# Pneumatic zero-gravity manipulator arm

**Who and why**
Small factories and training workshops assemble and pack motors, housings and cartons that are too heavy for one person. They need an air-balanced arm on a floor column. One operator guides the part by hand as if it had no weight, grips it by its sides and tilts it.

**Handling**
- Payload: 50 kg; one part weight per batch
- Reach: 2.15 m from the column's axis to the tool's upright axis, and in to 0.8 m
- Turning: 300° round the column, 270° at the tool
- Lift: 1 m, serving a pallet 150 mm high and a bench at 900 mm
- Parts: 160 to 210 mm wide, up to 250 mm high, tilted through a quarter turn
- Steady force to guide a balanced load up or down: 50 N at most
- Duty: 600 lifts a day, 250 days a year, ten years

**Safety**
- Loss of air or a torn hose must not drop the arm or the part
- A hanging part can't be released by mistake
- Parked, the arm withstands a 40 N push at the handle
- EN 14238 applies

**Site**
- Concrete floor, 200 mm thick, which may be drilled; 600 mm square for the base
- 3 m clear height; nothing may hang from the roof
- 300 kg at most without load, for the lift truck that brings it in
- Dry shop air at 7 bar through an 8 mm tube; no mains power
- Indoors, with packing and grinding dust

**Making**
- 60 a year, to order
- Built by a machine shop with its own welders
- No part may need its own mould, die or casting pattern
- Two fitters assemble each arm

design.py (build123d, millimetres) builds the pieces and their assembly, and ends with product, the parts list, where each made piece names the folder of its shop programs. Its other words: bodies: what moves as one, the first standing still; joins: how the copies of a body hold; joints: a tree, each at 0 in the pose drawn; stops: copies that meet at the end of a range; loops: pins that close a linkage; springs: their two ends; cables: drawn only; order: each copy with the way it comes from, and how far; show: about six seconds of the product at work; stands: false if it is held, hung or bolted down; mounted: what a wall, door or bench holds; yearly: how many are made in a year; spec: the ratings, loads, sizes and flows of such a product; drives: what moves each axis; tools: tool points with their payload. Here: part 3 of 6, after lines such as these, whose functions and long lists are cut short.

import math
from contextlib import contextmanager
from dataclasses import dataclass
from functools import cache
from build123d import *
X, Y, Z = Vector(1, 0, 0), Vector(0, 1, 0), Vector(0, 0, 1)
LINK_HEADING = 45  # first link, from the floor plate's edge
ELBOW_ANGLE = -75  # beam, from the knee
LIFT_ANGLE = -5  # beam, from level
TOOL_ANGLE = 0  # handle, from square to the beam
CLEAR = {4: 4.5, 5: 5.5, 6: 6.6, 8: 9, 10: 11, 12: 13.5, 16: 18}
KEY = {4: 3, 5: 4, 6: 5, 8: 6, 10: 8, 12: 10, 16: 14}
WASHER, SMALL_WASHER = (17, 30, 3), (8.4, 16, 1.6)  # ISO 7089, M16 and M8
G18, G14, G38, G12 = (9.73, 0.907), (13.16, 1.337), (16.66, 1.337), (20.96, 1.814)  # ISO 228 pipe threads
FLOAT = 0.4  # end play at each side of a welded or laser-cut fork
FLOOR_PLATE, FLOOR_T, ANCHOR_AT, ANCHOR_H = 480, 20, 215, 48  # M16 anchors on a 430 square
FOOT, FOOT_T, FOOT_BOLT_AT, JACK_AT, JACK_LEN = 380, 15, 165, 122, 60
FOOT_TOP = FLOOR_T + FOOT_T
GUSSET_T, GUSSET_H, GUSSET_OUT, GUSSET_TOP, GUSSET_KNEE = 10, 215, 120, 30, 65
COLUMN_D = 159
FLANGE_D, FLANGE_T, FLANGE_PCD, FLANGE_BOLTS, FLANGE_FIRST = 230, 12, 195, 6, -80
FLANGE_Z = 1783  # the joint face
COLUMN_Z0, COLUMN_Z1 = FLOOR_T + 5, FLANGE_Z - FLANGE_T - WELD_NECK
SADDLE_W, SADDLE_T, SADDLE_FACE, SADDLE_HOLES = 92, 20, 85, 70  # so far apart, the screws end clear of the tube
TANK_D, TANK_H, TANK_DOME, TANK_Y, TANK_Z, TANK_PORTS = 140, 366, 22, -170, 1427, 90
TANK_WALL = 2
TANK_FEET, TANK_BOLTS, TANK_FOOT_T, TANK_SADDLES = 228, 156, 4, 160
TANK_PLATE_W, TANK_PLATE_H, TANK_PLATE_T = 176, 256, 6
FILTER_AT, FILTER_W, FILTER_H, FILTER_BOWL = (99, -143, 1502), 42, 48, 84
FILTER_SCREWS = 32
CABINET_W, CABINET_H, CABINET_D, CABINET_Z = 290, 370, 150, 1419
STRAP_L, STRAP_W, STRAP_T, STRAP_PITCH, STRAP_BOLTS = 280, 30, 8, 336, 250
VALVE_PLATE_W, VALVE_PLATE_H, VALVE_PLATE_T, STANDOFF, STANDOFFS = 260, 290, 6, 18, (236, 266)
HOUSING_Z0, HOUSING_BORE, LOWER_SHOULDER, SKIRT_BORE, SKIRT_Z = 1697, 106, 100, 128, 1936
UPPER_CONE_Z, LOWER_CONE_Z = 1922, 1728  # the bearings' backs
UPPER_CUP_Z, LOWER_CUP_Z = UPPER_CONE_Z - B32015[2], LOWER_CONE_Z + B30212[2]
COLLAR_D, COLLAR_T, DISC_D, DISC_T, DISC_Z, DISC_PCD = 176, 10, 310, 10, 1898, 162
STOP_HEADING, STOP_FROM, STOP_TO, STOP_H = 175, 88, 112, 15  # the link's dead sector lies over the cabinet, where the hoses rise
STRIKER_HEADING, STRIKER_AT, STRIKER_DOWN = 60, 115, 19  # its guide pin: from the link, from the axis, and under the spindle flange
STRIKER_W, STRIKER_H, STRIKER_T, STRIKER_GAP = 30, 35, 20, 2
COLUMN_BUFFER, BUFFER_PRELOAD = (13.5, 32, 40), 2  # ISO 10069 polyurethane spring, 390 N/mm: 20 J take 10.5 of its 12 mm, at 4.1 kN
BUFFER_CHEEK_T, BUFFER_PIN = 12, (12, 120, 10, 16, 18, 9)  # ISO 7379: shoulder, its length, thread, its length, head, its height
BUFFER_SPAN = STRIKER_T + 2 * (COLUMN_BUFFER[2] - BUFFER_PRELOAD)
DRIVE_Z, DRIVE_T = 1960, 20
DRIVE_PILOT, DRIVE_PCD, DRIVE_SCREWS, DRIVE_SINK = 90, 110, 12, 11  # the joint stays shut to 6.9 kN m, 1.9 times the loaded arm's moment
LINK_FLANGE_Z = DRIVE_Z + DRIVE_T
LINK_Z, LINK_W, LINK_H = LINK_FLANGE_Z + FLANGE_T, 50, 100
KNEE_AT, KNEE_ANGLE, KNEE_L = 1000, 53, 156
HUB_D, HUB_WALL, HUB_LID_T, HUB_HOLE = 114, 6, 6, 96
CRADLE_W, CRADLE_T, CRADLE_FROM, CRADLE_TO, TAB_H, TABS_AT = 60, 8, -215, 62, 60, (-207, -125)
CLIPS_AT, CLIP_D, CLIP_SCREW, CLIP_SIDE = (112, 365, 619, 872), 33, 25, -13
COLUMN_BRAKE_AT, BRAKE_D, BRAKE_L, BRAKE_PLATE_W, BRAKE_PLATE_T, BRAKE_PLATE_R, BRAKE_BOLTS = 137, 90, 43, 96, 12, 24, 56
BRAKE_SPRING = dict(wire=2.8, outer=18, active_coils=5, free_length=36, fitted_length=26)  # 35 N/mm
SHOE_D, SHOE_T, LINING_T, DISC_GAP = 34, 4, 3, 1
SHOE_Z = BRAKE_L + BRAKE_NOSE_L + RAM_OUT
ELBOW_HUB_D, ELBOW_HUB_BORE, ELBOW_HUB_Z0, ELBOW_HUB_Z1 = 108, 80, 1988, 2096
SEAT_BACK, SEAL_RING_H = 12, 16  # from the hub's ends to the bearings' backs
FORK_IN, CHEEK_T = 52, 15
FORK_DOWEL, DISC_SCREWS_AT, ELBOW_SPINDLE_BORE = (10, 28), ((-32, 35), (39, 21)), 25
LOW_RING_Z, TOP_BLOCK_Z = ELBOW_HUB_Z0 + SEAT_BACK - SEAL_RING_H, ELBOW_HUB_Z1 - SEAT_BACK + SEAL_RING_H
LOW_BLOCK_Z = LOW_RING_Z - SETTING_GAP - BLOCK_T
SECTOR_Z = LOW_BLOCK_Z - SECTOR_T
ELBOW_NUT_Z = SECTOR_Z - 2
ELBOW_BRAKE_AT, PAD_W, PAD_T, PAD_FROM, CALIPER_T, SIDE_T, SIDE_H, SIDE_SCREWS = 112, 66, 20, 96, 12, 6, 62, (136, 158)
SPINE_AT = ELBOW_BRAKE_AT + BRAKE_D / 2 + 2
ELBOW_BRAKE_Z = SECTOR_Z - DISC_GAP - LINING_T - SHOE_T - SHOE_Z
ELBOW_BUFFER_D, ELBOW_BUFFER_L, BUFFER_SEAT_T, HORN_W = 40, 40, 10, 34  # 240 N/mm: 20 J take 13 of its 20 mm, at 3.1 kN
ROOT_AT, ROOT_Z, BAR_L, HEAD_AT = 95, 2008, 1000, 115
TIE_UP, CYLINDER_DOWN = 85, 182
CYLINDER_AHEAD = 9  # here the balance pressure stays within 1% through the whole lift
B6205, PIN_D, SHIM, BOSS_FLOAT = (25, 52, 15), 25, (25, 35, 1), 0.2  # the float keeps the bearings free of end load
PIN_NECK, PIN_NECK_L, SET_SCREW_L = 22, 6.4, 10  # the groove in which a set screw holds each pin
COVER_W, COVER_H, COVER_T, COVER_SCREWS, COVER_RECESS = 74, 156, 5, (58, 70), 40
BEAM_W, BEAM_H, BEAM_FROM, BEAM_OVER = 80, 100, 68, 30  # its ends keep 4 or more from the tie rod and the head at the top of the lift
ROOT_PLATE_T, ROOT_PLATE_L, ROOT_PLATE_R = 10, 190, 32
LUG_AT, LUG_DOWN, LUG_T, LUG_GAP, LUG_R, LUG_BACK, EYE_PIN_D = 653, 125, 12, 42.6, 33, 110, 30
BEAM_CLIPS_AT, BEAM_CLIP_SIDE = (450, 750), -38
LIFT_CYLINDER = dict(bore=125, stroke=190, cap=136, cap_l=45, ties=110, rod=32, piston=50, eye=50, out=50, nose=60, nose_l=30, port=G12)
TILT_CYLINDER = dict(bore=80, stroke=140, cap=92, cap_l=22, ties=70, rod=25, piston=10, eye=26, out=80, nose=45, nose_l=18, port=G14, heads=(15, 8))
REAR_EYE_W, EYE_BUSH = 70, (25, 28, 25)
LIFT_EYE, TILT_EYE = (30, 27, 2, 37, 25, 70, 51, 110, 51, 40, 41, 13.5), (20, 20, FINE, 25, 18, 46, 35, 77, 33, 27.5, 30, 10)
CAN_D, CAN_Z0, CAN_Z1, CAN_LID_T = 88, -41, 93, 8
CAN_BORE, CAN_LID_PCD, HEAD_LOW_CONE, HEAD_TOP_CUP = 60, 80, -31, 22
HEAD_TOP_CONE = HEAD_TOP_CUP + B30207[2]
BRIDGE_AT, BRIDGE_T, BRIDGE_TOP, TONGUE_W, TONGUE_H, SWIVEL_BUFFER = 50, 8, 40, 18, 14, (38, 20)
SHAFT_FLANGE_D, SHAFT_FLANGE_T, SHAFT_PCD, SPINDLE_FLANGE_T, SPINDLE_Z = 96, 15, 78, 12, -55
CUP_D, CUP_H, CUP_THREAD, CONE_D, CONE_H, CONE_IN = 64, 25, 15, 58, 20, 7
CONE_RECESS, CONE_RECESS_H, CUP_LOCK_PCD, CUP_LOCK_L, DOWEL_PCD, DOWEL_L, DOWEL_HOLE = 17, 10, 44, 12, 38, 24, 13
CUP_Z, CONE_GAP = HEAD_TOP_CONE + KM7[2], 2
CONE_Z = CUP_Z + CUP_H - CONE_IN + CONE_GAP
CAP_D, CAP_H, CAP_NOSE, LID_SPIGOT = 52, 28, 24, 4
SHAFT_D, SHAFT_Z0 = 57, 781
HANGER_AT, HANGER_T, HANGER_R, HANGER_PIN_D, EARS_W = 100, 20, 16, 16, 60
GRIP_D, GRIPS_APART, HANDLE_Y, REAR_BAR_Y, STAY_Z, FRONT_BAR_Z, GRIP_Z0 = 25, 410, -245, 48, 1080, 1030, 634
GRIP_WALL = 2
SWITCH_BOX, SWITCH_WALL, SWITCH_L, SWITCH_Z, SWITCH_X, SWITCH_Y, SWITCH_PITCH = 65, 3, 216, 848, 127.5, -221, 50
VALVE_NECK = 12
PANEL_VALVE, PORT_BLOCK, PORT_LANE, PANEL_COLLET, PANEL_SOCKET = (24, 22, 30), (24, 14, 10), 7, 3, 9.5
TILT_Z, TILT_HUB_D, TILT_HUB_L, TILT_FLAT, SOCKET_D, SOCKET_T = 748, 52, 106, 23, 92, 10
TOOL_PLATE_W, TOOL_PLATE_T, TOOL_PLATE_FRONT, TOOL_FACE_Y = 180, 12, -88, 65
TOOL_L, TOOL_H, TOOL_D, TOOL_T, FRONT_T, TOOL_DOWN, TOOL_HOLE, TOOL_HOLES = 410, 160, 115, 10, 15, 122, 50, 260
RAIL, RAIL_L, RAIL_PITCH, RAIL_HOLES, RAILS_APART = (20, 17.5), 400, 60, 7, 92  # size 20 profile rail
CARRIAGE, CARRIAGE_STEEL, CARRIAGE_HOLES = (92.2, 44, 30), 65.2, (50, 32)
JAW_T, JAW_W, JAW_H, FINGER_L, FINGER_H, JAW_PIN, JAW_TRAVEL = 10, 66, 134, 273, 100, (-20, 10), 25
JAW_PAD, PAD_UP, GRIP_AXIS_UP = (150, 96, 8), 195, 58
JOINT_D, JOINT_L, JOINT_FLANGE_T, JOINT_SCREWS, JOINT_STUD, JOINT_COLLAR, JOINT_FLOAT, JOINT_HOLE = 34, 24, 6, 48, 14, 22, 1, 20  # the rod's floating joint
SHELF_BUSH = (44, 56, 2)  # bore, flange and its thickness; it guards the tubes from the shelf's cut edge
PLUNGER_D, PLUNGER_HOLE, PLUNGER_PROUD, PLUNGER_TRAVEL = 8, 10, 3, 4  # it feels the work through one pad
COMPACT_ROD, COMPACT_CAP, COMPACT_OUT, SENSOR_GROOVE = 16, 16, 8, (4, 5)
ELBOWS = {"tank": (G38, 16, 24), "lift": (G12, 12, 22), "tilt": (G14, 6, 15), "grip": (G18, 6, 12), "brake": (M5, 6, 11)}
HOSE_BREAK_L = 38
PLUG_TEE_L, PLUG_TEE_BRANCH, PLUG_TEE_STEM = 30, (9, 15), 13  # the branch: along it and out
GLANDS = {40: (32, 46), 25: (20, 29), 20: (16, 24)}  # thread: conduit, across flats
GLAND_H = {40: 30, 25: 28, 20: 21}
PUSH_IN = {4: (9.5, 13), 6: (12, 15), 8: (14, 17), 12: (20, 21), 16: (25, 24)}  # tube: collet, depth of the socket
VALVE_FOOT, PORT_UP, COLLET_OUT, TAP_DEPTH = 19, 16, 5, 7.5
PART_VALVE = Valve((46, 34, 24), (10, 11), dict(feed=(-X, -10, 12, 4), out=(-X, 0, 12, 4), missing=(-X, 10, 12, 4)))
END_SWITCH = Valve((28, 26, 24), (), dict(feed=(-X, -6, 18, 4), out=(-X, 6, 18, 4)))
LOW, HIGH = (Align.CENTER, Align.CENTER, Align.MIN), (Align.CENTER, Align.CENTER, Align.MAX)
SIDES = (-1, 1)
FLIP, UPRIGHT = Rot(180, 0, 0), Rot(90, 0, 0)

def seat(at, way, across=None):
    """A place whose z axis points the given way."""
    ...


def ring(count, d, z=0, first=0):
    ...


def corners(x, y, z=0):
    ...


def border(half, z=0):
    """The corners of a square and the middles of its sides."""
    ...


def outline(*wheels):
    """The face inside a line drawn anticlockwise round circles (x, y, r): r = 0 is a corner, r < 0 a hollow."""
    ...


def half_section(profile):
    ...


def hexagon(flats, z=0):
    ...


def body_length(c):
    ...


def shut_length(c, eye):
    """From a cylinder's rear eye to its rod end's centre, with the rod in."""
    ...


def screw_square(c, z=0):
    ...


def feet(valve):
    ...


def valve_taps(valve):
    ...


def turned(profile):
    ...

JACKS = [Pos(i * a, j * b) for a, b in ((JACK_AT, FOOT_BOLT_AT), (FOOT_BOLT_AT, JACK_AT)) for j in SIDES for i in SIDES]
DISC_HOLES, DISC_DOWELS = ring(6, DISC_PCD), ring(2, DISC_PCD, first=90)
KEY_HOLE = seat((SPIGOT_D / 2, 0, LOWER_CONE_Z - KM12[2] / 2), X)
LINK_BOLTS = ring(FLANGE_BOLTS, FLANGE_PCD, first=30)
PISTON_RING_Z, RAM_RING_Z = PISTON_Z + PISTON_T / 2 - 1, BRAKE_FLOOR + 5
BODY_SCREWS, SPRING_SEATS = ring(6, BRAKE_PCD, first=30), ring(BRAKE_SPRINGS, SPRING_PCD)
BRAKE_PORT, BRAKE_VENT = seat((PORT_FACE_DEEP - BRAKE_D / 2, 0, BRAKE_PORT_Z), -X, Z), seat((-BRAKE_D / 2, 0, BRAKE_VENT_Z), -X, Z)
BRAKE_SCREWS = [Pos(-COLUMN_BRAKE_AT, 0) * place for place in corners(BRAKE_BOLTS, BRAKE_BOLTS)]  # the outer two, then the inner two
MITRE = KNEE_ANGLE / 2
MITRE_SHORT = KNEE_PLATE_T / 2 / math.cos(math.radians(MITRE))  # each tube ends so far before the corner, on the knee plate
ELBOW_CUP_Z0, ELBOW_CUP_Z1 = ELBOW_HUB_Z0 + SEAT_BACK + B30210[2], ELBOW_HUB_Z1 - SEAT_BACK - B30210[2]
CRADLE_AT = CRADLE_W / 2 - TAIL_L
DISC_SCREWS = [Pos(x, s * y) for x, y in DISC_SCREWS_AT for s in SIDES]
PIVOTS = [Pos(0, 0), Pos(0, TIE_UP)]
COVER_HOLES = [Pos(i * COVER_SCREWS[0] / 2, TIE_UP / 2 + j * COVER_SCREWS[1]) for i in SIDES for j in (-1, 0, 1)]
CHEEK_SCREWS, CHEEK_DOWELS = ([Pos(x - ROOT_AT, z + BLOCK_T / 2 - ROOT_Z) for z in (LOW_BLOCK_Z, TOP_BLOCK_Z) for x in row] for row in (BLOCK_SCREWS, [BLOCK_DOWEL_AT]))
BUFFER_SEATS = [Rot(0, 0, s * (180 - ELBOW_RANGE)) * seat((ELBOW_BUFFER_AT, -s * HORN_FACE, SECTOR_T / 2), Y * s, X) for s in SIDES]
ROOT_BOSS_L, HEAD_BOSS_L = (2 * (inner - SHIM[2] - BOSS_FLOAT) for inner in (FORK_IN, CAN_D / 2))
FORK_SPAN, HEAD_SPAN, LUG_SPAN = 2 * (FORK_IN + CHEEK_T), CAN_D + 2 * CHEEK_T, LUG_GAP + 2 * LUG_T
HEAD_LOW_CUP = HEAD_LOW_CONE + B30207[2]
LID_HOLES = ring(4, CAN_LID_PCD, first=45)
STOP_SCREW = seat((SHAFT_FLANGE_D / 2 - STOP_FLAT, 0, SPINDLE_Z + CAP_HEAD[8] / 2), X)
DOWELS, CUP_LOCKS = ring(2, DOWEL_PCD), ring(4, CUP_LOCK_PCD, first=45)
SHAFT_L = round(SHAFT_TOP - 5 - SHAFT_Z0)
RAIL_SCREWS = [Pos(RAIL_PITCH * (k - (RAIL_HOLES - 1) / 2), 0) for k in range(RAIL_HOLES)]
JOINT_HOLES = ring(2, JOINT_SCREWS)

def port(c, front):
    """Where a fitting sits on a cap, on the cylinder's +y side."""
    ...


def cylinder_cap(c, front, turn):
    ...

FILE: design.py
def cylinder_barrel(c):
    """The barrel with its four tie rods and their sleeve nuts."""
    start, inner = c["eye"] + c["cap_l"], c["piston"] + c["stroke"]
    with BuildPart() as barrel:
        with BuildSketch(Plane.XY.offset(start)):
            Circle(c["bore"] / 2 + 3.5)
            for angle in (45, 135):
                Rectangle(c["ties"] * math.sqrt(2), 5, rotation=angle)
            Circle(c["bore"] / 2, mode=Mode.SUBTRACT)
        extrude(amount=inner)
        with Locations(*corners(c["ties"], c["ties"], c["eye"])):
            Cylinder(c["bore"] / 14, body_length(c), align=LOW)
            if "heads" in c:
                Cylinder(c["heads"][0] / 2, c["heads"][1], align=HIGH)  # the screws of the rear clevis
        with Locations(*corners(c["ties"], c["ties"], c["eye"]), *corners(c["ties"], c["ties"], c["eye"] + body_length(c))):
            Hole(c["bore"] / 28, 12)
    return barrel.part


def cylinder_rod(c, eye):
    z, shoulder = c["eye"] + c["cap_l"], c["eye"] + body_length(c) + c["out"]
    tip = shoulder + eye[11] + 1.4 * eye[1]
    return turned([(0, z), (c["bore"] - 0.2, z, 1), (c["bore"] - 0.2, z + c["piston"], 1), (c["rod"], z + c["piston"]), (c["rod"], shoulder, 0.5), (eye[1], shoulder), (eye[1], tip, 1), (0, tip)])


TILT_PORTS = 90  # the tilt cylinder's ports face the operator


@cache
def make_lift_rear_cap():
    c = LIFT_CYLINDER
    with BuildPart() as cap:
        add(cylinder_cap(c, False, 0))
        extrude(Plane.XZ * outline((0, 0, 26), (34, c["eye"], 0), (-34, c["eye"], 0)), REAR_EYE_W / 2, both=True)
        with Locations(UPRIGHT):
            Hole(EYE_BUSH[1] / 2)
    return cap.part


@cache
def make_tilt_rear_cap():
    c = TILT_CYLINDER
    with BuildPart() as cap:
        extrude(Plane.XZ * outline((0, 0, 15), (20, c["eye"], 0), (-20, c["eye"], 0)), EARS_W / 2, both=True)
        Box(c["cap"], HANGER_T + 1, 2 * c["eye"], mode=Mode.SUBTRACT)
        with Locations(UPRIGHT):
            Hole(HANGER_PIN_D / 2 + 0.01)
        add(cylinder_cap(c, False, TILT_PORTS))
    return cap.part


@cache
def make_rod_end(size):
    _, thread, _, _, wide, eye, ball, length, deep, shank, flats, _ = size
    with BuildPart() as body:
        with Locations(UPRIGHT):
            Cylinder(eye / 2, wide)
        fillet(body.edges().filter_by(GeomType.CIRCLE), 0.15 * wide)
        neck = -0.35 * (ball + eye) / 1.4
        revolve(half_section([(0, -length), (shank, -length), (shank, deep + 4 - length), (wide - 2, neck), (0, neck)]), Axis.Z)
        extrude(hexagon(flats, -length), 0.35 * flats)
        with Locations((0, 0, -length)):
            Hole(thread / 2, deep)
        Sphere(ball / 2 + 0.03, mode=Mode.SUBTRACT)
    return body.part


@cache
def make_rod_end_ball(size):
    bore, wide, d = size[0], size[3], size[6]
    with BuildPart() as ball:
        Sphere(d / 2)
        Box(d, wide, d, mode=Mode.INTERSECT)
        with Locations(UPRIGHT):
            Hole(bore / 2)
    return ball.part


def compact_length(c):
    return 2 * COMPACT_CAP + c["piston"] + c["stroke"]


def compact_ports(c):
    """The rear and the front port."""
    return [seat((0, -c["across"] / 2, z), -Y, Z) for z in (COMPACT_CAP / 2, compact_length(c) - COMPACT_CAP / 2)]


def compact_body(c):
    length = compact_length(c)
    with BuildPart() as body:
        with BuildSketch():
            RectangleRounded(c["across"], c["across"], 6.5)
        extrude(amount=length)
        with BuildSketch(Plane.XY.offset(COMPACT_CAP)):
            Circle(c["bore"] / 2)
            with Locations(*ring(4, c["across"])[:3]):
                Rectangle(2 * SENSOR_GROOVE[0], SENSOR_GROOVE[1])
        extrude(amount=length - 2 * COMPACT_CAP, mode=Mode.SUBTRACT)
        with Locations((0, 0, length)):
            Hole(COMPACT_ROD / 2 + 0.1, COMPACT_CAP + 1)
        with Locations(*screw_square(c)):
            Hole(8 / 2, 16)
        with Locations(*compact_ports(c)):
            Hole(G18[0] / 2, 7.5)
    return body.part


def compact_rod(c):
    top, piston, d = compact_length(c) + COMPACT_OUT, COMPACT_CAP + c["piston"], c["bore"] - 0.2
    return turned([(0, COMPACT_CAP), (d, COMPACT_CAP), (d, piston), (COMPACT_ROD, piston), (COMPACT_ROD, top, 0.5), (10, top), (10, top - 16), (0, top - 16)])


JOINT_ROOM = (JOINT_FLANGE_T, JOINT_L - 4)


@cache
def make_floating_joint():
    mouth, room = (d + 2 * JOINT_FLOAT for d in (JOINT_STUD + 2, JOINT_COLLAR))
    with BuildPart() as case:
        with BuildSketch():
            SlotOverall(JOINT_SCREWS + 14, JOINT_D)
        extrude(amount=JOINT_FLANGE_T)
        Cylinder(JOINT_D / 2, JOINT_L, align=LOW)
        Hole(mouth / 2)
        with Locations((0, 0, JOINT_ROOM[0])):
            Cylinder(room / 2, JOINT_ROOM[1] - JOINT_ROOM[0], align=LOW, mode=Mode.SUBTRACT)
        with Locations(*JOINT_HOLES):
            Hole(CLEAR[6] / 2)
    return case.part


@cache
def make_floating_stud():
    """Its ball and the seat that slides across the case are drawn as one collar"""
    low, high = JOINT_ROOM
    with BuildPart() as stud:
        revolve(half_section([(0, -JAW_T - 14), (10, -JAW_T - 14, 1), (10, -JAW_T), (JOINT_STUD, -JAW_T), (JOINT_STUD, low), (JOINT_COLLAR, low), (JOINT_COLLAR, high), (0, high)]), Axis.Z)
        extrude(hexagon(KEY[8], high), -6, mode=Mode.SUBTRACT)
    return stud.part


@cache
def make_shelf_bush():
    bore, flange, thick = SHELF_BUSH
    d = TOOL_HOLE + 0.4  # over its ribs, which give
    return turned([(bore, -TOOL_T, 1), (d, -TOOL_T, 1), (d, 0), (flange, 0), (flange, thick, 1), (bore, thick, 1.5)])


CAP_ROD_Z = CONE_Z + CONE_H - CAN_Z1 - CAN_LID_T  # the rod's face, from the lid's top
CAP_PORT = seat((-CAP_D / 2 - 2, 0, CAP_H - 7), -X, Z)


@cache
def make_head_brake_body():
    nose = -CAN_LID_T - LID_SPIGOT + 1
    with BuildPart() as body:
        revolve(half_section([(16.2, nose), (CAP_NOSE, nose, 0.5), (CAP_NOSE, 0), (CAP_D, 0), (CAP_D, CAP_H - 9), (CAP_D - 10, CAP_H - 9), (CAP_D - 10, CAP_H, 2), (0, CAP_H),
                              (0, 20), (8, 20), (8, 15), (40, 15), (40, 3), (16.2, 3)]), Axis.Z)
        with Locations(CAP_PORT):
            Box(13, 13, 10, align=HIGH)
            Hole(G18[0] / 2, 7.5)
            Hole(1.5, CAP_D / 2)
    return body.part


@cache
def make_head_brake_rod():
    return turned([(0, CAP_ROD_Z + 14), (8, CAP_ROD_Z + 14), (8, CAP_ROD_Z), (16, CAP_ROD_Z), (16, 8), (39.8, 8), (39.8, 15), (0, 15)])


def elbow_sizes(kind):
    """The height of the tube's axis over the seat, and the reach to its mouth."""
    body = ELBOWS[kind][2]
    return 0.5 * body + 5, 1.4 * body


@cache
def make_elbow(kind):
    (thread, _), bore, body = ELBOWS[kind]
    high, reach = elbow_sizes(kind)
    with BuildPart() as elbow:
        Cylinder(thread / 2, min(7, thread), align=HIGH)
        extrude(hexagon(body + 1), 4.5)
        Cylinder(body / 2 - 0.5, high + body / 2 + 0.5, align=LOW)
        fillet(elbow.edges().sort_by(Axis.Z)[-1], body / 4)
        with Locations(seat((0, 0, high), X)):
            Cylinder(body / 2 - 1, reach, align=LOW)
            Cylinder(bore / 2, reach, align=LOW, mode=Mode.SUBTRACT)
        with Locations((0, 0, high)):
            Cylinder(0.3 * thread, 2 * high + 7, align=HIGH, mode=Mode.SUBTRACT)
    return elbow.part


def add_needle(z, d):
    """A throttle's lock nut and knurled knob, on top of what is built."""
    extrude(hexagon(d, z), 3)
    revolve(half_section([(0, z), (d / 2, z), (d / 2, z + 6), (d, z + 6, 0.5), (d, z + 10, 0.5), (0, z + 10)]), Axis.Z)


@cache
def make_flow_control(kind):
    """An elbow that meters the air out."""
    body = ELBOWS[kind][2]
    with BuildPart() as elbow:
        add(make_elbow(kind))
        add_needle(elbow_sizes(kind)[0] + body / 2, 2 * body / 3)
    return elbow.part


def pilot_port(kind):
    """The mouth of a check valve's pilot socket."""
    return seat((0, -ELBOWS[kind][2] / 2 - PUSH_IN[4][1] - 2, elbow_sizes(kind)[0]), -Y)


@cache
def make_check_valve(kind):
    """An elbow that lets the cylinder's air out only while its pilot has pressure; the grip's has a throttle, the lift's a button that opens it by hand."""
    body, (collet, deep) = ELBOWS[kind][2], PUSH_IN[4]
    with BuildPart() as valve:
        add(make_flow_control(kind) if kind == "grip" else make_elbow(kind))
        if kind == "lift":
            with Locations((0, 0, elbow_sizes(kind)[0] + body / 2)):
                Cylinder(4, 5, align=LOW)
        with Locations(pilot_port(kind)):
            Cylinder(collet / 2, deep + 5, align=HIGH)
            Cylinder(4 / 2, deep, align=HIGH, mode=Mode.SUBTRACT)
    return valve.part


TEE_PORTS = {4: Pos(0, 0, PLUG_TEE_L), 6: seat((PLUG_TEE_BRANCH[1], 0, PLUG_TEE_BRANCH[0]), X)}


@cache
def make_plug_tee():
    d = PUSH_IN[6][0]
    with BuildPart() as fitting:
        revolve(half_section([(0, -PLUG_TEE_STEM), (6, -PLUG_TEE_STEM, 0.5), (6, 0), (d, 0, 1), (d, PLUG_TEE_L, 1), (0, PLUG_TEE_L)]), Axis.Z)
        with Locations(TEE_PORTS[6]):
            Cylinder(d / 2 - 0.5, PLUG_TEE_BRANCH[1], align=HIGH)
            CounterBoreHole(3 / 2, 6 / 2, 11, PLUG_TEE_BRANCH[1])
        Hole(4 / 2)
    return fitting.part


@cache
def make_needle_valve(thread, flats, high):
    """An exhaust throttle or a bleed valve."""
    with BuildPart() as valve:
        add(make_plug(thread, flats, high))
        add_needle(high, 12)
    return valve.part


@cache
def make_hose_break_valve():
    with BuildPart() as valve:
        revolve(half_section([(0, -10), (G12[0], -10, 1), (G12[0], 0), (26, 0), (26, HOSE_BREAK_L, 1), (0, HOSE_BREAK_L)]), Axis.Z)
        extrude(hexagon(27, 3), HOSE_BREAK_L / 3)
        with Locations((0, 0, HOSE_BREAK_L)):
            CounterBoreHole(6, G12[0] / 2, 12)
    return valve.part


@cache
def make_safety_valve():
    with BuildPart() as valve:
        revolve(half_section([(0, -7), (G14[0], -7, 0.5), (G14[0], 0), (16, 0), (16, 38, 1), (4, 38), (4, 45), (0, 45)]), Axis.Z)
        extrude(hexagon(17), 8)
        with Locations(seat((0, 0, 15), X)):
            Hole(5 / 2)  # the outlet
        with Locations(Pos(0, 0, 51) * UPRIGHT):
            Torus(8, 1)  # the test ring
    return valve.part


STRAIGHT_H = 13


@cache
def make_straight_fitting():
    (thread, _), bore, body = ELBOWS["grip"]
    with BuildPart() as fitting:
        revolve(half_section([(0, -7), (thread, -7, 0.5), (thread, 0), (body - 1, 0), (body - 1, STRAIGHT_H, 0.5), (0, STRAIGHT_H)]), Axis.Z)
        extrude(hexagon(body + 1), 7)
        with Locations((0, 0, STRAIGHT_H)):
            CounterBoreHole(2, bore / 2, STRAIGHT_H - 2)
    return fitting.part


@cache
def make_gland(thread):
    (conduit, flats), high = GLANDS[thread], GLAND_H[thread]
    with BuildPart() as gland:
        revolve(half_section([(0, -10), (thread, -10, 0.8), (thread, 0), (flats - 3, 0), (flats - 3, high, 1.5), (0, high)]), Axis.Z)
        extrude(hexagon(flats), high / 5)
        extrude(hexagon(flats, 0.45 * high), 0.4 * high)
        Hole(conduit / 2 + 0.25)
    return gland.part


@cache
def make_plug(thread, flats, high):
    """A hexagon plug, silencer or drain cock."""
    with BuildPart() as plug:
        Cylinder(thread / 2, min(7, thread), align=HIGH)
        extrude(hexagon(flats), 4.5)
        Cylinder(0.42 * flats, high, align=LOW)
        chamfer(plug.edges().sort_by(Axis.Z)[-1], 1)
    return plug.part


@cache
def make_silencer():
    with BuildPart() as silencer:
        add(make_plug(G38[0], 22, 22))
        with Locations((0, 0, -7)):
            Hole(12 / 2, 16)
        with Locations((0, 0, 22)):
            Hole(8 / 2, 2)
            Box(8, 1.2, 4, align=HIGH, mode=Mode.SUBTRACT)  # the slot of its throttle's sunk needle
    return silencer.part

@cache
def make_drain_cock():
    with BuildPart() as cock:
        add(make_plug(G38[0], 17, 24))
        with Locations((0, 0, 24)):
            Box(30, 4, 8, align=LOW)  # its wings
    return cock.part


@cache
def make_bulkhead_union():
    with BuildPart() as union:
        Cylinder(28 / 2, 14, align=HIGH)
        extrude(hexagon(32), 6)
        Cylinder(11.5, 22, align=LOW)
        Hole(16 / 2)
    return union.part


TANK_FACE = TANK_D / 2 + 8
TANK_BACK = -TANK_Y - SADDLE_FACE - TANK_PLATE_T
TANK_BOSSES = [seat((0, -TANK_FACE, k * TANK_PORTS), -Y, Z) for k in (-1, 0, 1)] + [seat((0, 0, -TANK_H / 2 - 6), -Z)]


@cache
def make_air_tank():
    with BuildPart() as tank:
        Cylinder(TANK_D / 2, TANK_H)
        fillet(tank.edges().filter_by(GeomType.CIRCLE), TANK_DOME)
        with Locations(*[(0, 0, s * (TANK_H / 2 - TANK_DOME - 6)) for s in SIDES]):
            Cylinder(TANK_D / 2 + 2, 6)  # the weld seams
        with Locations(*TANK_BOSSES):
            Cylinder(14, 12, align=HIGH)
        with Locations(*[(0, TANK_BACK, s * TANK_FEET / 2) for s in SIDES]):
            Box(TANK_BOLTS + 20, TANK_FOOT_T, 26, align=(Align.CENTER, Align.MAX, Align.CENTER))
            Box(70, 20, 26, align=(Align.CENTER, Align.MAX, Align.CENTER))
        room = Solid.make_cylinder(TANK_D / 2 - TANK_WALL, TANK_H - 2 * TANK_WALL, Plane.XY.offset(TANK_WALL - TANK_H / 2))
        add(room.fillet(TANK_DOME - TANK_WALL, room.edges().filter_by(GeomType.CIRCLE)), mode=Mode.SUBTRACT)
        with Locations(*TANK_BOSSES):
            Hole(G38[0] / 2, 14)
        with Locations(*[seat((i * TANK_BOLTS / 2, TANK_BACK, j * TANK_FEET / 2), Y) for i in SIDES for j in SIDES]):
            Hole(CLEAR[6] / 2, TANK_FOOT_T + 1)
    return tank.part


FILTER_PORTS = [seat((0, s * FILTER_W / 2, 0), Y * s, -Z) for s in SIDES]  # inlet, outlet
GAUGE_PORT, BOWL_THREAD = seat((FILTER_W / 2, 0, 0), X), 36


@cache
def make_filter_head():
    with BuildPart() as head:
        with BuildSketch():
            RectangleRounded(FILTER_W, FILTER_W, 6)
        extrude(amount=FILTER_H / 2, both=True)
        revolve(half_section([(0, 0), (34, 0), (34, FILTER_H / 2 + 8), (26, FILTER_H / 2 + 8), (26, FILTER_H / 2 + 35, 2), (0, FILTER_H / 2 + 35)]), Axis.Z)  # the setting knob
        with Locations(*FILTER_PORTS):
            Hole(G38[0] / 2, 10)
        with Locations(GAUGE_PORT):
            Hole(G18[0] / 2, 10)
        with Locations(FILTER_PORTS[0]):
            Hole(4)
        with Locations((0, 0, -FILTER_H / 2)):
            Hole(BOWL_THREAD / 2, 5)
        with Locations(*[seat((FILTER_W / 2, 0, s * FILTER_SCREWS / 2), X) for s in SIDES]):
            CounterBoreHole(CLEAR[4] / 2, 4, 7)
    return head.part


@cache
def make_filter_bowl():
    top, low = -FILTER_H / 2, -FILTER_H / 2 - FILTER_BOWL
    with BuildPart() as bowl:
        revolve(half_section([(0, low - 11), (12, low - 11), (12, low), (FILTER_W, low, 3), (FILTER_W, top), (BOWL_THREAD, top), (BOWL_THREAD, top + 4.5), (BOWL_THREAD - 5, top + 4.5), (BOWL_THREAD - 5, low + 4), (0, low + 4)]), Axis.Z)
        with Locations(*[place for z in (top - 22, top - 56) for place in ring(4, FILTER_W, z, 30)]):
            Box(3, 5, 26, mode=Mode.SUBTRACT)  # sight slots in the guard
    return bowl.part


@cache
def make_gauge_case():
    return turned([(0, -8), (G18[0], -8), (G18[0], 0), (14, 0), (14, 10), (41, 10, 1.5), (41, 34), (37, 34), (37, 31), (0, 31)])


@cache
def make_gauge_dial():
    with BuildPart() as dial:
        with Locations((0, 0, 31)):
            Cylinder(37 / 2, 3, align=LOW)
        with Locations(*[Rot(0, 0, 27 * k - 45) * Pos(15, 0, 34) for k in range(11)]):
            Box(4, 0.6, 0.6, mode=Mode.SUBTRACT)  # one tick a bar
        with Locations(Rot(0, 0, 63) * Pos(5, 0, 34)):
            Box(16, 1.2, 1)
    return dial.part


INLET_OUT, INLET_L = 17, 102


@cache
def make_inlet_valve():
    """An elbow with a hand slide valve and a coupling for the supply tube."""
    with BuildPart() as valve:
        Cylinder(G38[0] / 2, 7, align=HIGH)
        Cylinder(10, INLET_OUT + 11, align=LOW)
        fillet(valve.edges().sort_by(Axis.Z)[-1], 5)
        add(seat((0, 0, INLET_OUT), X) * turned([(0, 0), (17, 0), (17, 22), (14, 22), (14, 38), (16, 38), (16, 66), (19, 66, 1), (19, INLET_L - 6, 1), (13, INLET_L - 6), (13, INLET_L), (0, INLET_L)]))
        with Locations(seat((0, 0, INLET_OUT), X)):
            Cylinder(4, INLET_L, align=LOW, mode=Mode.SUBTRACT)
        with Locations((0, 0, INLET_OUT)):
            Cylinder(4.5, 2 * INLET_OUT, align=HIGH, mode=Mode.SUBTRACT)
    return valve.part


def valve_port(valve, name):
    """The mouth of a port's collet."""
    face, along, height, _ = valve.ports[name]
    wide, long, top = valve.size
    at = (along, height, top) if face.Z else (along, face.Y * long / 2, height) if face.Y else (face.X * wide / 2, along, height)
    return seat(Vector(at) + face * COLLET_OUT, face)


@cache
def make_valve_block(valve):
    """A valve or regulator with push-in ports."""
    top = valve.size[2]
    with BuildPart() as block:
        Box(*valve.size, align=LOW)
        chamfer(block.edges().filter_by(Axis.Z), 1.5)
        if valve.knob:
            revolve(half_section([(0, 1), (valve.knob, 1), (valve.knob, top + 30, 2), (0, top + 30)]), Axis.Z)
        for name, (*_, d) in valve.ports.items():
            with Locations(valve_port(valve, name)):
                Cylinder(PUSH_IN[d][0] / 2, COLLET_OUT, align=HIGH)
                Cylinder(d / 2, PUSH_IN[d][1], align=HIGH, mode=Mode.SUBTRACT)
        for place, (*_, thread) in zip(valve_taps(valve), valve.taps):
            with Locations(place):
                Hole(thread[0] / 2, TAP_DEPTH + 1)
        for foot in feet(valve):
            with Locations(foot * Pos(0, 0, top)):
                CounterBoreHole(CLEAR[4] / 2, 3.8, top - VALVE_FOOT)
    return block.part


PLUNGER_COLLAR = (10, 4, 14)  # diameter, and from where to where inside the valve


@cache
def make_part_valve():
    d, low, high = PLUNGER_COLLAR
    with BuildPart() as valve:
        add(make_valve_block(PART_VALVE))
        revolve(half_section([(0, 0), (PLUNGER_D + 0.1, 0), (PLUNGER_D + 0.1, low), (d + 0.1, low), (d + 0.1, high + PLUNGER_TRAVEL), (0, high + PLUNGER_TRAVEL)]), Axis.Z, mode=Mode.SUBTRACT)
    return valve.part


@cache
def make_part_plunger():
    (d, low, high), tip = PLUNGER_COLLAR, -JAW_T - JAW_PAD[2] - PLUNGER_PROUD
    return turned([(0, tip), (PLUNGER_D, tip, 2.5), (PLUNGER_D, low), (d, low), (d, high), (0, high)])


@cache
def make_end_switch():
    deep, wide = SENSOR_GROOVE
    with BuildPart() as switch:
        add(make_valve_block(END_SWITCH))
        Box(END_SWITCH.size[0], wide, deep, align=HIGH)  # the clip that its own screw spreads in the cylinder's groove
    return switch.part


@cache
def make_standoff():
    with BuildPart() as standoff:
        extrude(hexagon(8), STANDOFF)
        Hole(5 / 2)
    return standoff.part


@cache
def make_conduit_clip():
    with BuildPart() as clip:
        with BuildSketch(Plane.XZ):
            with Locations((0, CLIP_D / 2 + 1.5)):
                Circle(CLIP_D / 2 + 1.5)
            Rectangle(CLIP_SCREW + 7, 3, align=(Align.MIN, Align.MIN))
            with Locations((0, CLIP_D / 2 + 1.5)):
                Circle(CLIP_D / 2, mode=Mode.SUBTRACT)
        extrude(amount=7, both=True)
        with Locations((CLIP_SCREW, 0)):
            Hole(CLEAR[4] / 2, 4)
    return clip.part


@cache
def make_tube_plug():
    core, fin = GRIP_D - 2 * GRIP_WALL - 3, GRIP_D - 2 * GRIP_WALL + 0.5  # three fins fold back in the tube
    fins = [corner for z in (-11, -7, -3) for corner in ((core, z - 0.8), (fin, z - 0.8), (fin, z), (core, z))]
    return turned([(0, 2.5), (core - 2.4, 2.5), (core - 2.4, -13), (core, -13), *fins, (core, 0), (GRIP_D, 0), (GRIP_D, 4, 1.5), (0, 4)])


PORT_BEHIND, PANEL_MOUTH = SWITCH_WALL + PANEL_VALVE[2] + PORT_BLOCK[2] / 2, PORT_BLOCK[1] / 2 + PANEL_COLLET


@cache
def make_panel_valve():
    """A miniature valve behind a panel whose face is z = 0. Its feed and its outlet each open up and down; ports without a tube are plugged."""
    with BuildPart() as valve:
        with Locations((0, 0, -SWITCH_WALL)):
            Box(*PANEL_VALVE, align=HIGH)
            Cylinder(VALVE_NECK / 2, SWITCH_WALL + 7, align=LOW)
        with Locations((0, 0, -PORT_BEHIND)):
            Box(*PORT_BLOCK)
        with Locations(*[seat((i * PORT_LANE, j * PANEL_MOUTH, -PORT_BEHIND), Y * j) for i in SIDES for j in SIDES]):
            Cylinder(PUSH_IN[4][0] / 2, PANEL_COLLET, align=HIGH)
            Cylinder(4 / 2, PANEL_SOCKET, align=HIGH, mode=Mode.SUBTRACT)
    return valve.part


def actuator_nut():
    """The ring nut by which each control screws on to its valve."""
    with BuildPart() as nut:
        extrude(hexagon(16), 3)
        Cylinder(7.5, 10, align=LOW)
        Hole(VALVE_NECK / 2, 8)
    return nut.part


@cache
def make_thumb_lever():
    with BuildPart() as lever:
        add(actuator_nut())
        with BuildSketch(Plane.XZ):
            Polygon((-18, 9), (8, 9), (24, 20), (22, 23), (5, 17), (-18, 18), align=None)
        extrude(amount=5.5, both=True)
        with Locations(Pos(29, 0, 25) * Rot(0, -30, 0)):
            Cylinder(12.5, 4)
    return lever.part


@cache
def make_toggle():
    with BuildPart() as toggle:
        add(actuator_nut())
        with Locations(Pos(0, 0, 9) * Rot(0, -20, 0)):
            Cone(2, 3, 18, align=LOW)
    return toggle.part


@cache
def make_indicator():
    with BuildPart() as lamp:
        add(actuator_nut())
        chamfer(lamp.edges().sort_by(Axis.Z)[-1], 1.5)
    return lamp.part


def rail_section(play):
    w, waist, h = RAIL[0] / 2 + play, RAIL[0] / 2 - 2.7 + play, RAIL[1]
    half = [(w, -play), (w, 0.45 * h), (waist, 0.58 * h), (waist, 0.68 * h), (w, 0.8 * h), (w, h + play)]
    return Face(Wire.make_polygon([(0, y, z) for y, z in half] + [(0, -y, z) for y, z in half[::-1]]))


@cache
def make_rail():
    with BuildPart() as rail:
        extrude(rail_section(0), RAIL_L / 2, both=True)
        with Locations(*[screw * Pos(0, 0, RAIL[1]) for screw in RAIL_SCREWS]):
            CounterBoreHole(3, 4.75, 8.5)
    return rail.part


@cache
def make_carriage():
    long, wide, top = CARRIAGE
    with BuildPart() as carriage:
        with Locations((0, 0, 4.6)):
            Box(CARRIAGE_STEEL, wide, top - 4.6, align=LOW)
            Box(long, wide - 1.5, top - 6, align=LOW)
        extrude(rail_section(0.15), long, both=True, mode=Mode.SUBTRACT)
        with Locations(*corners(*CARRIAGE_HOLES, top)):
            Hole(5 / 2, 7)
    return carriage.part


# ================================================================ the chain of links, as posed
LINK = Rot(0, 0, LINK_HEADING)
KNEE = LINK * Pos(KNEE_AT, 0) * Rot(0, 0, -KNEE_ANGLE) * Pos(KNEE_L, 0)  # on the elbow's axis
BACK = KNEE * Rot(0, 0, 180)
FORK = KNEE * Rot(0, 0, ELBOW_ANGLE)
ROOT, SLOPE = FORK * Pos(ROOT_AT, 0, ROOT_Z), Rot(0, -LIFT_ANGLE, 0)
BEAM, TIE = ROOT * SLOPE, ROOT * Pos(0, 0, TIE_UP) * SLOPE
WRIST = BEAM * Pos(BAR_L, 0) * SLOPE.inverse()
HEAD = WRIST * Pos(HEAD_AT, 0)
SHAFT = HEAD * Rot(0, 0, TOOL_ANGLE)
HANG = SHAFT * Rot(0, 0, 90) * Pos(0, 0, SPINDLE_Z - 5 - SHAFT_L - SHAFT_Z0)  # heights from the floor, the operator at -y
TILT = HANG * Pos(0, 0, TILT_Z)
TOOL = TILT * seat((0, TOOL_FACE_Y + FRONT_T, -TOOL_DOWN), Y, X)  # inside the tool beam, z toward the work

PLACES, BODIES, JOINS, STEPS = {}, {"column": []}, [], [[]]


def spot(place, x=0, y=0, z=0):
    return tuple(round(v, 4) for v in (place * Pos(x, y, z)).position)


def heading(place, way=Z):
    return tuple(round(v, 7) for v in (place * Pos(way)).position - place.position)


def lay(piece, body, places):
    """Gives a piece more copies on a body, and returns their names."""
    known = PLACES.setdefault(piece, [])
    names = [f"{piece}-{len(known) + k + 1}" for k in range(len(places))]
    known += places
    BODIES.setdefault(body, []).extend(names)
    return names


def fit(piece, body, *places, way=Z, travel=80, via=None, **joins):
    """Copies that come in along their own axis 'way', after a move 'via'; weld=, press=, glue= or clamp= name what they are joined to."""
    names, steps = lay(piece, body, places), {}
    for name, place in zip(names, places):
        steps.setdefault((heading(place, way * travel), heading(place, via)) if via else heading(place, way), []).append(name)
    STEPS[-1] += [{"put": copies, "path": source} if via else {"put": copies, "from": source, "travel": travel} for source, copies in steps.items()]
    JOINS.extend([name, other, kind] for kind, others in joins.items() for name in names for other in others)
    return names


def unit(place, *parts, way=Z, travel=80):
    """The parts of one bought unit, each (piece, body) or (piece, body, its place in the unit), in one step."""
    names = [lay(piece, body, [place * (shift[0] if shift else Pos())])[0] for piece, body, *shift in parts]
    STEPS[-1].append({"put": names, "from": heading(place, way), "travel": travel})
    return names


def join(kind, copy, *others):
    JOINS.extend([copy, other, kind] for other in others)


@contextmanager
def aside(name, place=Pos(), way=Z, travel=200):
    """What is fitted meanwhile is built on the bench, and then brought in as one."""
    STEPS.append([])
    yield
    steps = STEPS.pop()
    STEPS[-1] += [{"group": name, "steps": steps}, {"put": ["@" + name], "from": heading(place, way), "travel": travel}]


def on(frame, places, then=Pos()):
    return [frame * place * then for place in places]


def up(z):
    return Pos(0, 0, z)


def taper_bearing(number, place, housing, inner_body, outer_body):
    cup, cone = unit(place, (f"Cup {number}", outer_body), (f"Cone {number}", inner_body))
    join("press", cup, *housing)
    return cone


def circlips(d, span, pin, body):
    fit(f"Circlip {d}", body, *[pin * turn * up(span / 2 + FLOAT + 0.05) for turn in (Pos(), FLIP)], travel=20)


def aimed(start, end, pin):
    """A cylinder's place, with its rear eye at start and its rod toward end."""
    way = end.position - start.position
    return seat(start.position, way, Vector(pin).cross(way)), way.length


# Every screw, set screw and brake shoe goes in with medium threadlocker; pipe threads are sealed with tape.
# Clamp screws are drawn to 16 N m (M8), 10 N m (M6) and 5 N m (M5), on bare metal.
# ================================================================ 1: floor plate and column
# The anchors are drawn only as far down as the floor
anchors = fit("Anchor stud", "column", *border(ANCHOR_AT))
floor_plate = fit("Floor plate", "column", Pos())
fit("Washer M16", "column", *border(ANCHOR_AT, FLOOR_T))
fit("Nut M16", "column", *border(ANCHOR_AT, FLOOR_T + WASHER[2]))
with aside("column"):
    column_foot = fit("Column foot", "column", up(FLOOR_T))
    column_tube = fit("Column tube", "column", up(COLUMN_Z0), weld=column_foot)
    fit("Gusset", "column", *on(Pos(), ring(4, COLUMN_D, FOOT_TOP, 45), UPRIGHT * up(-GUSSET_T / 2)), way=X, weld=column_foot + column_tube)
    # The neck's seam is welded right through, welded back from inside and ground flush, and the gussets' toes are ground too.
    # A loaded half turn at full reach swings the tube's stress by 65 MPa: 2.6 million of them in detail category 71 of EN 1993-1-9.
    fit("Column flange", "column", Rot(0, 0, FLANGE_FIRST) * up(FLANGE_Z), weld=column_tube)
    fit("Column saddle", "column", *[up(CABINET_Z + (s * STRAP_PITCH - SADDLE_T) / 2) for s in SIDES],
        *[Rot(0, 0, 180) * up(TANK_Z + (s * TANK_SADDLES - SADDLE_T) / 2) for s in SIDES], way=Y, weld=column_tube)
fit("Jack screw", "column", *on(up(FLOOR_T + JACK_LEN), JACKS[:6]))
fit("Foot washer", "column", *border(FOOT_BOLT_AT, FOOT_TOP))
fit("Foot bolt", "column", *border(FOOT_BOLT_AT, FOOT_TOP + WASHER[2]))

# ================================================================ 2: column swivel
FLANGE, STOP = Rot(0, 0, FLANGE_FIRST) * up(FLANGE_Z), Rot(0, 0, STOP_HEADING) * up(DISC_Z + DISC_T)
HOUSING_AT = Rot(0, 0, STOP_HEADING - 30)
DISC = HOUSING_AT * up(DISC_Z)
STRIKER = LINK * Rot(0, 0, STRIKER_HEADING) * Pos(STRIKER_AT, 0, DRIVE_Z - STRIKER_DOWN) * UPRIGHT  # z along its pin
with aside("swivel"):
    housing = fit("Swivel housing", "column", HOUSING_AT)
    fit("Housing flange", "column", FLANGE * up(FLANGE_T) * FLIP, travel=120, weld=housing)  # a 10 mm fillet; the joint face, the spigot and both bearing seats are turned after it
    cones = [taper_bearing(32015, LINK * up(UPPER_CUP_Z), housing, "link", "column")]
    fit("Column seal", "column", up(SKIRT_Z) * FLIP, way=-Z, press=housing)
    column_spindle = fit("Column spindle", "link", LINK, travel=280, press=cones)
    join("press", taper_bearing(30212, LINK * up(LOWER_CUP_Z) * FLIP, housing, "link", "column"), *column_spindle)
    fit("Shaft nut KM12", "link", LINK * up(LOWER_CONE_Z) * FLIP)
    fit("Key plug", "column", HOUSING_AT * KEY_HOLE)
    fit("End cover", "column", up(HOUSING_Z0), way=-Z, press=housing)
fit("Screw M12x45", "column", *on(FLANGE, ring(FLANGE_BOLTS, FLANGE_PCD, FLANGE_T)), travel=50)
fit("Nut M12", "column", *on(FLANGE, ring(FLANGE_BOLTS, FLANGE_PCD, -FLANGE_T), FLIP), travel=25, via=X * 200)
with aside("disc", travel=100):
    column_disc = fit("Column disc", "column", DISC)
    stop_block = fit("Stop block", "column", STOP, weld=column_disc)  # bevelled at its foot, and the weld ground flush
fit("Button screw M6x20", "column", *on(DISC, DISC_HOLES, up(DISC_T)))
fit("Disc dowel", "column", *on(DISC, DISC_DOWELS, up(-COLLAR_T)), press=housing + column_disc)
with aside("spindle flange"):
    spindle_flange = fit("Spindle flange", "link", LINK * up(DRIVE_Z))
    fit("Buffer cheek", "link", *[STRIKER * up((s * (BUFFER_SPAN + BUFFER_CHEEK_T) - BUFFER_CHEEK_T) / 2) for s in SIDES], way=-Y, weld=spindle_flange)
    striker = fit("Striker", "link", STRIKER * up(-STRIKER_T / 2), way=-Y)
    fit("Column buffer", "link", *[STRIKER * turn * up((STRIKER_T - BUFFER_PRELOAD) / 2) for turn in (Pos(), FLIP)], way=X)
    fit("Buffer pin", "link", STRIKER * up(-BUFFER_PIN[1] / 2), travel=150)  # greased
    fit("Nut M10", "link", STRIKER * up(-BUFFER_PIN[1] / 2) * FLIP)  # drawn against the pin's shoulder
fit("Screw M10x30", "link", *on(LINK, ring(DRIVE_SCREWS, DRIVE_PCD, LINK_FLANGE_Z - DRIVE_SINK)))  # 8.8, drawn to 48 N m on bare metal

# ================================================================ 3: first link and column brake
LINK_TOP = LINK_Z + LINK_H
COLUMN_BRAKE = LINK * Pos(-COLUMN_BRAKE_AT, 0, LINK_FLANGE_Z - BRAKE_PLATE_T) * FLIP  # its port faces outward
ELBOW_BRAKE = BACK * Pos(ELBOW_BRAKE_AT, 0, ELBOW_BRAKE_Z) * Rot(0, 0, -120)
BRAKE_ELBOWS = [COLUMN_BRAKE * BRAKE_PORT, ELBOW_BRAKE * BRAKE_PORT * Rot(0, 0, 180)]
SPRINGS = []


def brake(place, body, shoe_body, elbow):
    """A brake as it is let go, without the plate that shuts it; gives its body, its piston and its lining."""
    parts = fit("Brake body", body, place)
    with aside(shoe_body, place, -Z):
        parts += fit("Brake piston", shoe_body, place)
        fit("Piston ring", shoe_body, place * up(PISTON_RING_Z))
        fit("Ram ring", shoe_body, place * up(RAM_RING_Z))
    for spring, at in zip(fit("Brake spring", body, *on(place, SPRING_SEATS), way=-Z), on(place, SPRING_SEATS)):
        SPRINGS.append({"copy": spring, "from": [body, spot(at)], "to": [shoe_body, spot(at, z=BRAKE_SPRING["fitted_length"])]})
    shoe = fit("Brake shoe", shoe_body, place * up(SHOE_Z))
    parts += fit("Brake lining", shoe_body, place * up(SHOE_Z + SHOE_T), glue=shoe)
    fit("Vent plug", body, place * BRAKE_VENT)
    fit("Brake elbow", body, elbow)
    return parts


# The link's tube is bevelled, and butt-welded right through to the hub and the knee plate, as is the knee; the plate's seams are ground flush.
with aside("first link"):
    link_flange = fit("Link flange", "link", LINK * up(LINK_FLANGE_Z))
    link_hub = fit("Link hub", "link", LINK * up(LINK_Z), weld=link_flange)
    hub_lid = fit("Hub lid", "link", LINK * up(LINK_TOP - HUB_LID_T), weld=link_hub)
    link_tube = fit("Link tube", "link", LINK * up(LINK_Z + LINK_H / 2), way=X, travel=120, weld=link_flange + link_hub + hub_lid)
    knee_plate = fit("Knee plate", "link", LINK * Pos(KNEE_AT - MITRE_SHORT, 0, LINK_Z + LINK_H / 2) * Rot(0, 0, -MITRE) * seat((0, 0, 0), X, Y), weld=link_tube)
    link_knee = fit("Link knee", "link", BACK * up(LINK_Z + LINK_H / 2), way=-X, weld=knee_plate)
    elbow_hub = fit("Elbow hub", "link", BACK, way=-X, weld=link_knee)
    fit("Caliper pad", "link", BACK * up(LINK_Z - PAD_T), way=-Z, weld=link_knee)
fit("Screw M12x50", "link", *on(LINK * up(LINK_Z), LINK_BOLTS))
NUT_TURNS = [Rot(0, 0, turn) for turn in (-60, 60, 0, 0, 0, 0)]  # the two beside the buffers come in from the side
fit("Nut M12", "link", *[LINK * up(DRIVE_Z) * bolt * turn * FLIP for bolt, turn in zip(LINK_BOLTS, NUT_TURNS)], travel=20, via=X * 200)
with aside("column brake", LINK, -X):
    column_brake = brake(COLUMN_BRAKE, "link", "column shoe", BRAKE_ELBOWS[0])
    brake_plate = fit("Brake plate", "link", COLUMN_BRAKE * up(-BRAKE_PLATE_T), way=-Z)
    fit("Countersunk screw M4x20", "link", *on(COLUMN_BRAKE * up(-BRAKE_PLATE_T), BODY_SCREWS, FLIP))
fit("Washer M8", "link", *on(LINK * up(LINK_Z), BRAKE_SCREWS[2:]))
fit("Screw M8x25", "link", *on(LINK * up(LINK_Z + SMALL_WASHER[2]), BRAKE_SCREWS[2:]))
with aside("cradle"):
    cradle_bar = fit("Cradle bar", "link", LINK * up(LINK_Z))
    fit("Cradle tab", "link", *[LINK * Pos(CRADLE_AT, y + CRADLE_T / 2, LINK_Z + CRADLE_T) * UPRIGHT for y in TABS_AT], way=Y, weld=cradle_bar)
fit("Screw M8x30", "link", *on(LINK * up(LINK_Z + CRADLE_T), BRAKE_SCREWS[:2]))
LINK_CLIPS = [LINK * Pos(x, CLIP_SIDE, LINK_TOP) * Rot(0, 0, 90) for x in CLIPS_AT]
fit("Conduit clip", "link", *LINK_CLIPS)
fit("Screw M4x8", "link", *on(Pos(), LINK_CLIPS, Pos(CLIP_SCREW, 0, 3)))

# ================================================================ 4: elbow
FORK_CHEEKS, HEAD_CHEEKS = ([frame * Rot(0, 0, turn) * Pos(0, -inner) * UPRIGHT for turn in (0, 180)] for frame, inner in ((ROOT, FORK_IN), (WRIST, CAN_D / 2)))  # right, left
cones = [taper_bearing(30210, FORK * place, elbow_hub, "fork", "link") for place in (up(ELBOW_CUP_Z1), up(ELBOW_CUP_Z0) * FLIP)]
fit("Elbow seal", "link", FORK * up(ELBOW_HUB_Z0), FORK * up(ELBOW_HUB_Z1) * FLIP, way=-Z, press=elbow_hub)
fit("Seal ring", "fork", FORK * up(TOP_BLOCK_Z - SEAL_RING_H), FORK * up(LOW_RING_Z + SEAL_RING_H) * FLIP)
with aside("fork", FORK, X):
    fork_blocks = fit("Fork block", "fork", FORK * up(LOW_BLOCK_Z))
    fork_cheeks = fit("Right fork cheek", "fork", FORK_CHEEKS[0])
    fork_blocks += fit("Fork block", "fork", FORK * up(TOP_BLOCK_Z))
    fork_cheeks += fit("Left fork cheek", "fork", FORK_CHEEKS[1])
    for s, cheek, plate in zip(SIDES, FORK_CHEEKS, fork_cheeks):
        for hole, block in zip(CHEEK_DOWELS, fork_blocks):
            fit("Fork dowel", "fork", cheek * Pos(-s * hole.position.X, hole.position.Y, CHEEK_T - FORK_DOWEL[1]), press=[plate, block])
    fit("Countersunk screw M8x30", "fork", *[cheek * Pos(-s * hole.position.X, hole.position.Y, CHEEK_T) for s, cheek in zip(SIDES, FORK_CHEEKS) for hole in CHEEK_SCREWS])
    with aside("elbow disc", way=-Z):
        elbow_disc = fit("Elbow disc", "fork", FORK * up(SECTOR_Z))
        fit("Buffer seat", "fork", *on(FORK * up(SECTOR_Z), BUFFER_SEATS), way=X, weld=elbow_disc)
        elbow_buffers = fit("Elbow buffer", "fork", *on(FORK * up(SECTOR_Z), BUFFER_SEATS, up(BUFFER_SEAT_T)))
    fit("Button screw M8x20", "fork", *on(FORK * up(SECTOR_Z), DISC_SCREWS, FLIP))
fit("Elbow spindle", "fork", FORK, travel=220, press=cones)
fit("Setting sleeve", "fork", FORK * up(ELBOW_NUT_Z), way=-Z)
fit("Shaft nut KM10", "fork", FORK * up(ELBOW_NUT_Z) * FLIP)
with aside("caliper", BACK, X):
    caliper_foot = fit("Caliper foot", "link", BACK * Pos(ELBOW_BRAKE_AT, 0, ELBOW_BRAKE_Z - CALIPER_T))
    spine = fit("Caliper spine", "link", BACK * seat((SPINE_AT + CALIPER_T, 0, ELBOW_BRAKE_Z), -X, Z), way=X, weld=caliper_foot)
    caliper_sides = fit("Caliper side", "link", *[BACK * Pos(0, (s * (PAD_W + SIDE_T) + SIDE_T) / 2, LINK_Z) * UPRIGHT for s in SIDES], way=Y, weld=spine)
    with aside("elbow brake", BACK, -X):
        elbow_brake = brake(ELBOW_BRAKE, "link", "elbow shoe", BRAKE_ELBOWS[1])
    fit("Countersunk screw M4x20", "link", *on(ELBOW_BRAKE * up(-CALIPER_T), BODY_SCREWS, FLIP))
fit("Screw M8x16", "link", *[BACK * seat((x, s * (PAD_W / 2 + SIDE_T), LINK_Z - PAD_T / 2), Y * s) for x in SIDE_SCREWS for s in SIDES], travel=20)

# ================================================================ 5: parallelogram and lift cylinder
LIFT_EYE_AT = BEAM * Pos(LUG_AT, 0, -LUG_DOWN)
with aside("beam", BEAM, X):
    beam_tube = fit("Beam tube", "beam", BEAM)
    root_plates = []
    for s in SIDES:
        root_plates += fit("Root plate", "beam", BEAM * Pos(0, (s * (BEAM_W + ROOT_PLATE_T) + ROOT_PLATE_T) / 2) * UPRIGHT, way=Z * -s, weld=beam_tube)
    fit("Root boss", "beam", BEAM * seat((0, -ROOT_BOSS_L / 2, 0), Y, -Z), travel=120, weld=root_plates)
    fit("Head boss", "beam", BEAM * seat((BAR_L, -HEAD_BOSS_L / 2, 0), Y, -Z), travel=120, weld=beam_tube)
    fit("Beam lug", "beam", *[LIFT_EYE_AT * Pos(0, (s * (LUG_GAP + LUG_T) + LUG_T) / 2) * UPRIGHT for s in SIDES], way=-Y, weld=beam_tube)
BEAM_CLIPS = [BEAM * Pos(x, BEAM_CLIP_SIDE, BEAM_H / 2) * Rot(0, 0, 90) for x in BEAM_CLIPS_AT]
fit("Conduit clip", "beam", *BEAM_CLIPS)
fit("Screw M4x8", "beam", *on(Pos(), BEAM_CLIPS, Pos(CLIP_SCREW, 0, 3)))
with aside("tie rod"):
    tie_tube = fit("Tie tube", "tie", TIE)
    fit("Root boss", "tie", TIE * seat((0, -ROOT_BOSS_L / 2, 0), Y, Z), way=-Y, weld=tie_tube)
    fit("Head boss", "tie", TIE * seat((BAR_L, -HEAD_BOSS_L / 2, 0), Y, Z), way=Y, weld=tie_tube)


def pivots(frame, places, plates, body, pin):
    """The beam's and the tie rod's pin in one pair of cheeks; a dolly that bears on both rings presses each bearing in flush, and the covers keep them there."""
    for pivot, height, bar, side in zip(PIVOTS, (0, TIE_UP), ("beam", "tie"), (-Z, Z)):
        fit("Shim ring", bar, *on(Pos(), places, pivot * up(-SHIM[2])))
        axle = fit(pin, bar, frame * up(height) * UPRIGHT, travel=140)  # a tap fit in its boss, k6 in H7
        fit("Set screw", bar, frame * up(height) * SLOPE * seat(side * (PIN_NECK / 2 + SET_SCREW_L), side))
        for place, plate in zip(places, plates):
            outer, inner = unit(place * pivot, ("Outer ring 6205", body), ("Inner ring 6205", bar), travel=20)
            join("press", outer, plate)
            join("press", inner, *axle)
    fit("Bearing cover", body, *on(Pos(), places, up(CHEEK_T)), travel=15)
    fit("Button screw M5x12", body, *[place * hole * up(CHEEK_T + COVER_T) for place in places for hole in COVER_HOLES], travel=15)


pivots(ROOT, FORK_CHEEKS, fork_cheeks, "fork", "Root pin")
HEAD_BRAKE = HEAD * up(CAN_Z1 + CAN_LID_T)

with aside("head", HEAD, X):
    canister = fit("Canister", "head", HEAD)
    head_cheeks = fit("Right head cheek", "head", HEAD_CHEEKS[0], weld=canister) + fit("Left head cheek", "head", HEAD_CHEEKS[1], weld=canister)
    bridge = fit("Head bridge", "head", HEAD * seat((-BRIDGE_AT, 0, 0), -X, -Y), travel=120, weld=head_cheeks)
    swivel_buffer = fit("Swivel buffer", "head", HEAD * seat((-BRIDGE_AT, 0, CAN_Z0), -X, -Y), way=-Y, glue=bridge)
    cones = [taper_bearing(30207, SHAFT * place, canister, "shaft", "head") for place in (up(HEAD_TOP_CUP), up(HEAD_LOW_CUP) * FLIP)]
    fit("Head seal", "head", HEAD * up(CAN_Z0), way=-Z, press=canister)
    fit("Head spindle", "shaft", SHAFT, way=-Z, travel=130, press=cones)
    stop_screw = fit("Screw M8x10", "shaft", SHAFT * STOP_SCREW)
    fit("Shaft nut KM7", "shaft", SHAFT * up(HEAD_TOP_CONE), travel=90)
    brake_cup = fit("Brake cup", "shaft", SHAFT * up(CUP_Z))
    fit("Cup lock screw", "shaft", *on(SHAFT * up(CUP_Z + CUP_LOCK_L), CUP_LOCKS))
    with aside("head brake"):
        lid = fit("Canister lid", "head", HEAD * up(CAN_Z1))
        fit("Dowel pin", "head", *on(HEAD_BRAKE, DOWELS, up(-DOWEL_L)), press=lid)
        head_brake = unit(HEAD_BRAKE, ("Head brake cylinder", "head"), ("Head brake piston", "cone"))
        brake_cone = fit("Brake cone", "cone", HEAD * up(CONE_Z), way=-Z)
        fit("Washer M8", "cone", HEAD * up(CONE_Z + CONE_RECESS_H) * FLIP)
        fit("Screw M8x20", "cone", HEAD * up(CONE_Z + CONE_RECESS_H - SMALL_WASHER[2]) * FLIP)
        fit("Straight fitting", "head", HEAD_BRAKE * CAP_PORT)
    fit("Screw M4x16", "head", *on(HEAD_BRAKE, LID_HOLES))
pivots(WRIST, HEAD_CHEEKS, head_cheeks, "head", "Head pin")


def cylinder(name, c, eye, place, reach):
    """A tie-rod cylinder with its lock nut and rod end."""
    barrel, rod = name.lower() + " barrel", name.lower() + " rod"
    parts = unit(place, (f"{name} rear cap", barrel), (f"{name} barrel", barrel), (f"{name} front cap", barrel), (f"{name} rod", rod, up(reach - shut_length(c, eye))))
    fit(f"{name} rod nut", rod, place * up(reach - eye[7] - eye[11]))
    unit(place * up(reach), (f"{name} rod end", rod), (f"{name} rod end ball", "beam" if name == "Lift" else "tool"))
    return parts


LIFT_FOOT = ROOT * Pos(CYLINDER_AHEAD, 0, -CYLINDER_DOWN)
LIFT, LIFT_REACH = aimed(LIFT_FOOT, LIFT_EYE_AT, heading(ROOT, Y))
LIFT_CHECK = LIFT * port(LIFT_CYLINDER, False) * up(HOSE_BREAK_L) * Rot(0, 0, -90)
with aside("lift cylinder", way=-Z):
    lift_cylinder = cylinder("Lift", LIFT_CYLINDER, LIFT_EYE, LIFT, LIFT_REACH)
    fit("Eye bush", "lift barrel", *[LIFT * seat((0, s * (REAR_EYE_W / 2 - EYE_BUSH[2]), 0), Y * s, Z) for s in SIDES], press=lift_cylinder[:1])
    fit("Hose-break valve", "lift barrel", LIFT * port(LIFT_CYLINDER, False))
    fit("Lift check valve", "lift barrel", LIFT_CHECK)
    fit("Lift silencer", "lift barrel", LIFT * port(LIFT_CYLINDER, True))
fit("Cylinder spacer", "fork", *[LIFT_FOOT * seat((0, s * (FORK_IN - 0.1), 0), Y * -s, Z) for s in SIDES], way=-X)
fit("Pivot pin", "fork", LIFT_FOOT * UPRIGHT, way=-Z, travel=160)
circlips(PIN_D, FORK_SPAN, LIFT_FOOT * UPRIGHT, "fork")
fit("Eye washer", "beam", *[LIFT_EYE_AT * seat((0, s * LIFT_EYE[3] / 2, 0), Y * s, Z) for s in SIDES], way=-X)
fit("Eye pin", "beam", LIFT_EYE_AT * UPRIGHT, travel=90)
circlips(EYE_PIN_D, LUG_SPAN, LIFT_EYE_AT * UPRIGHT, "beam")
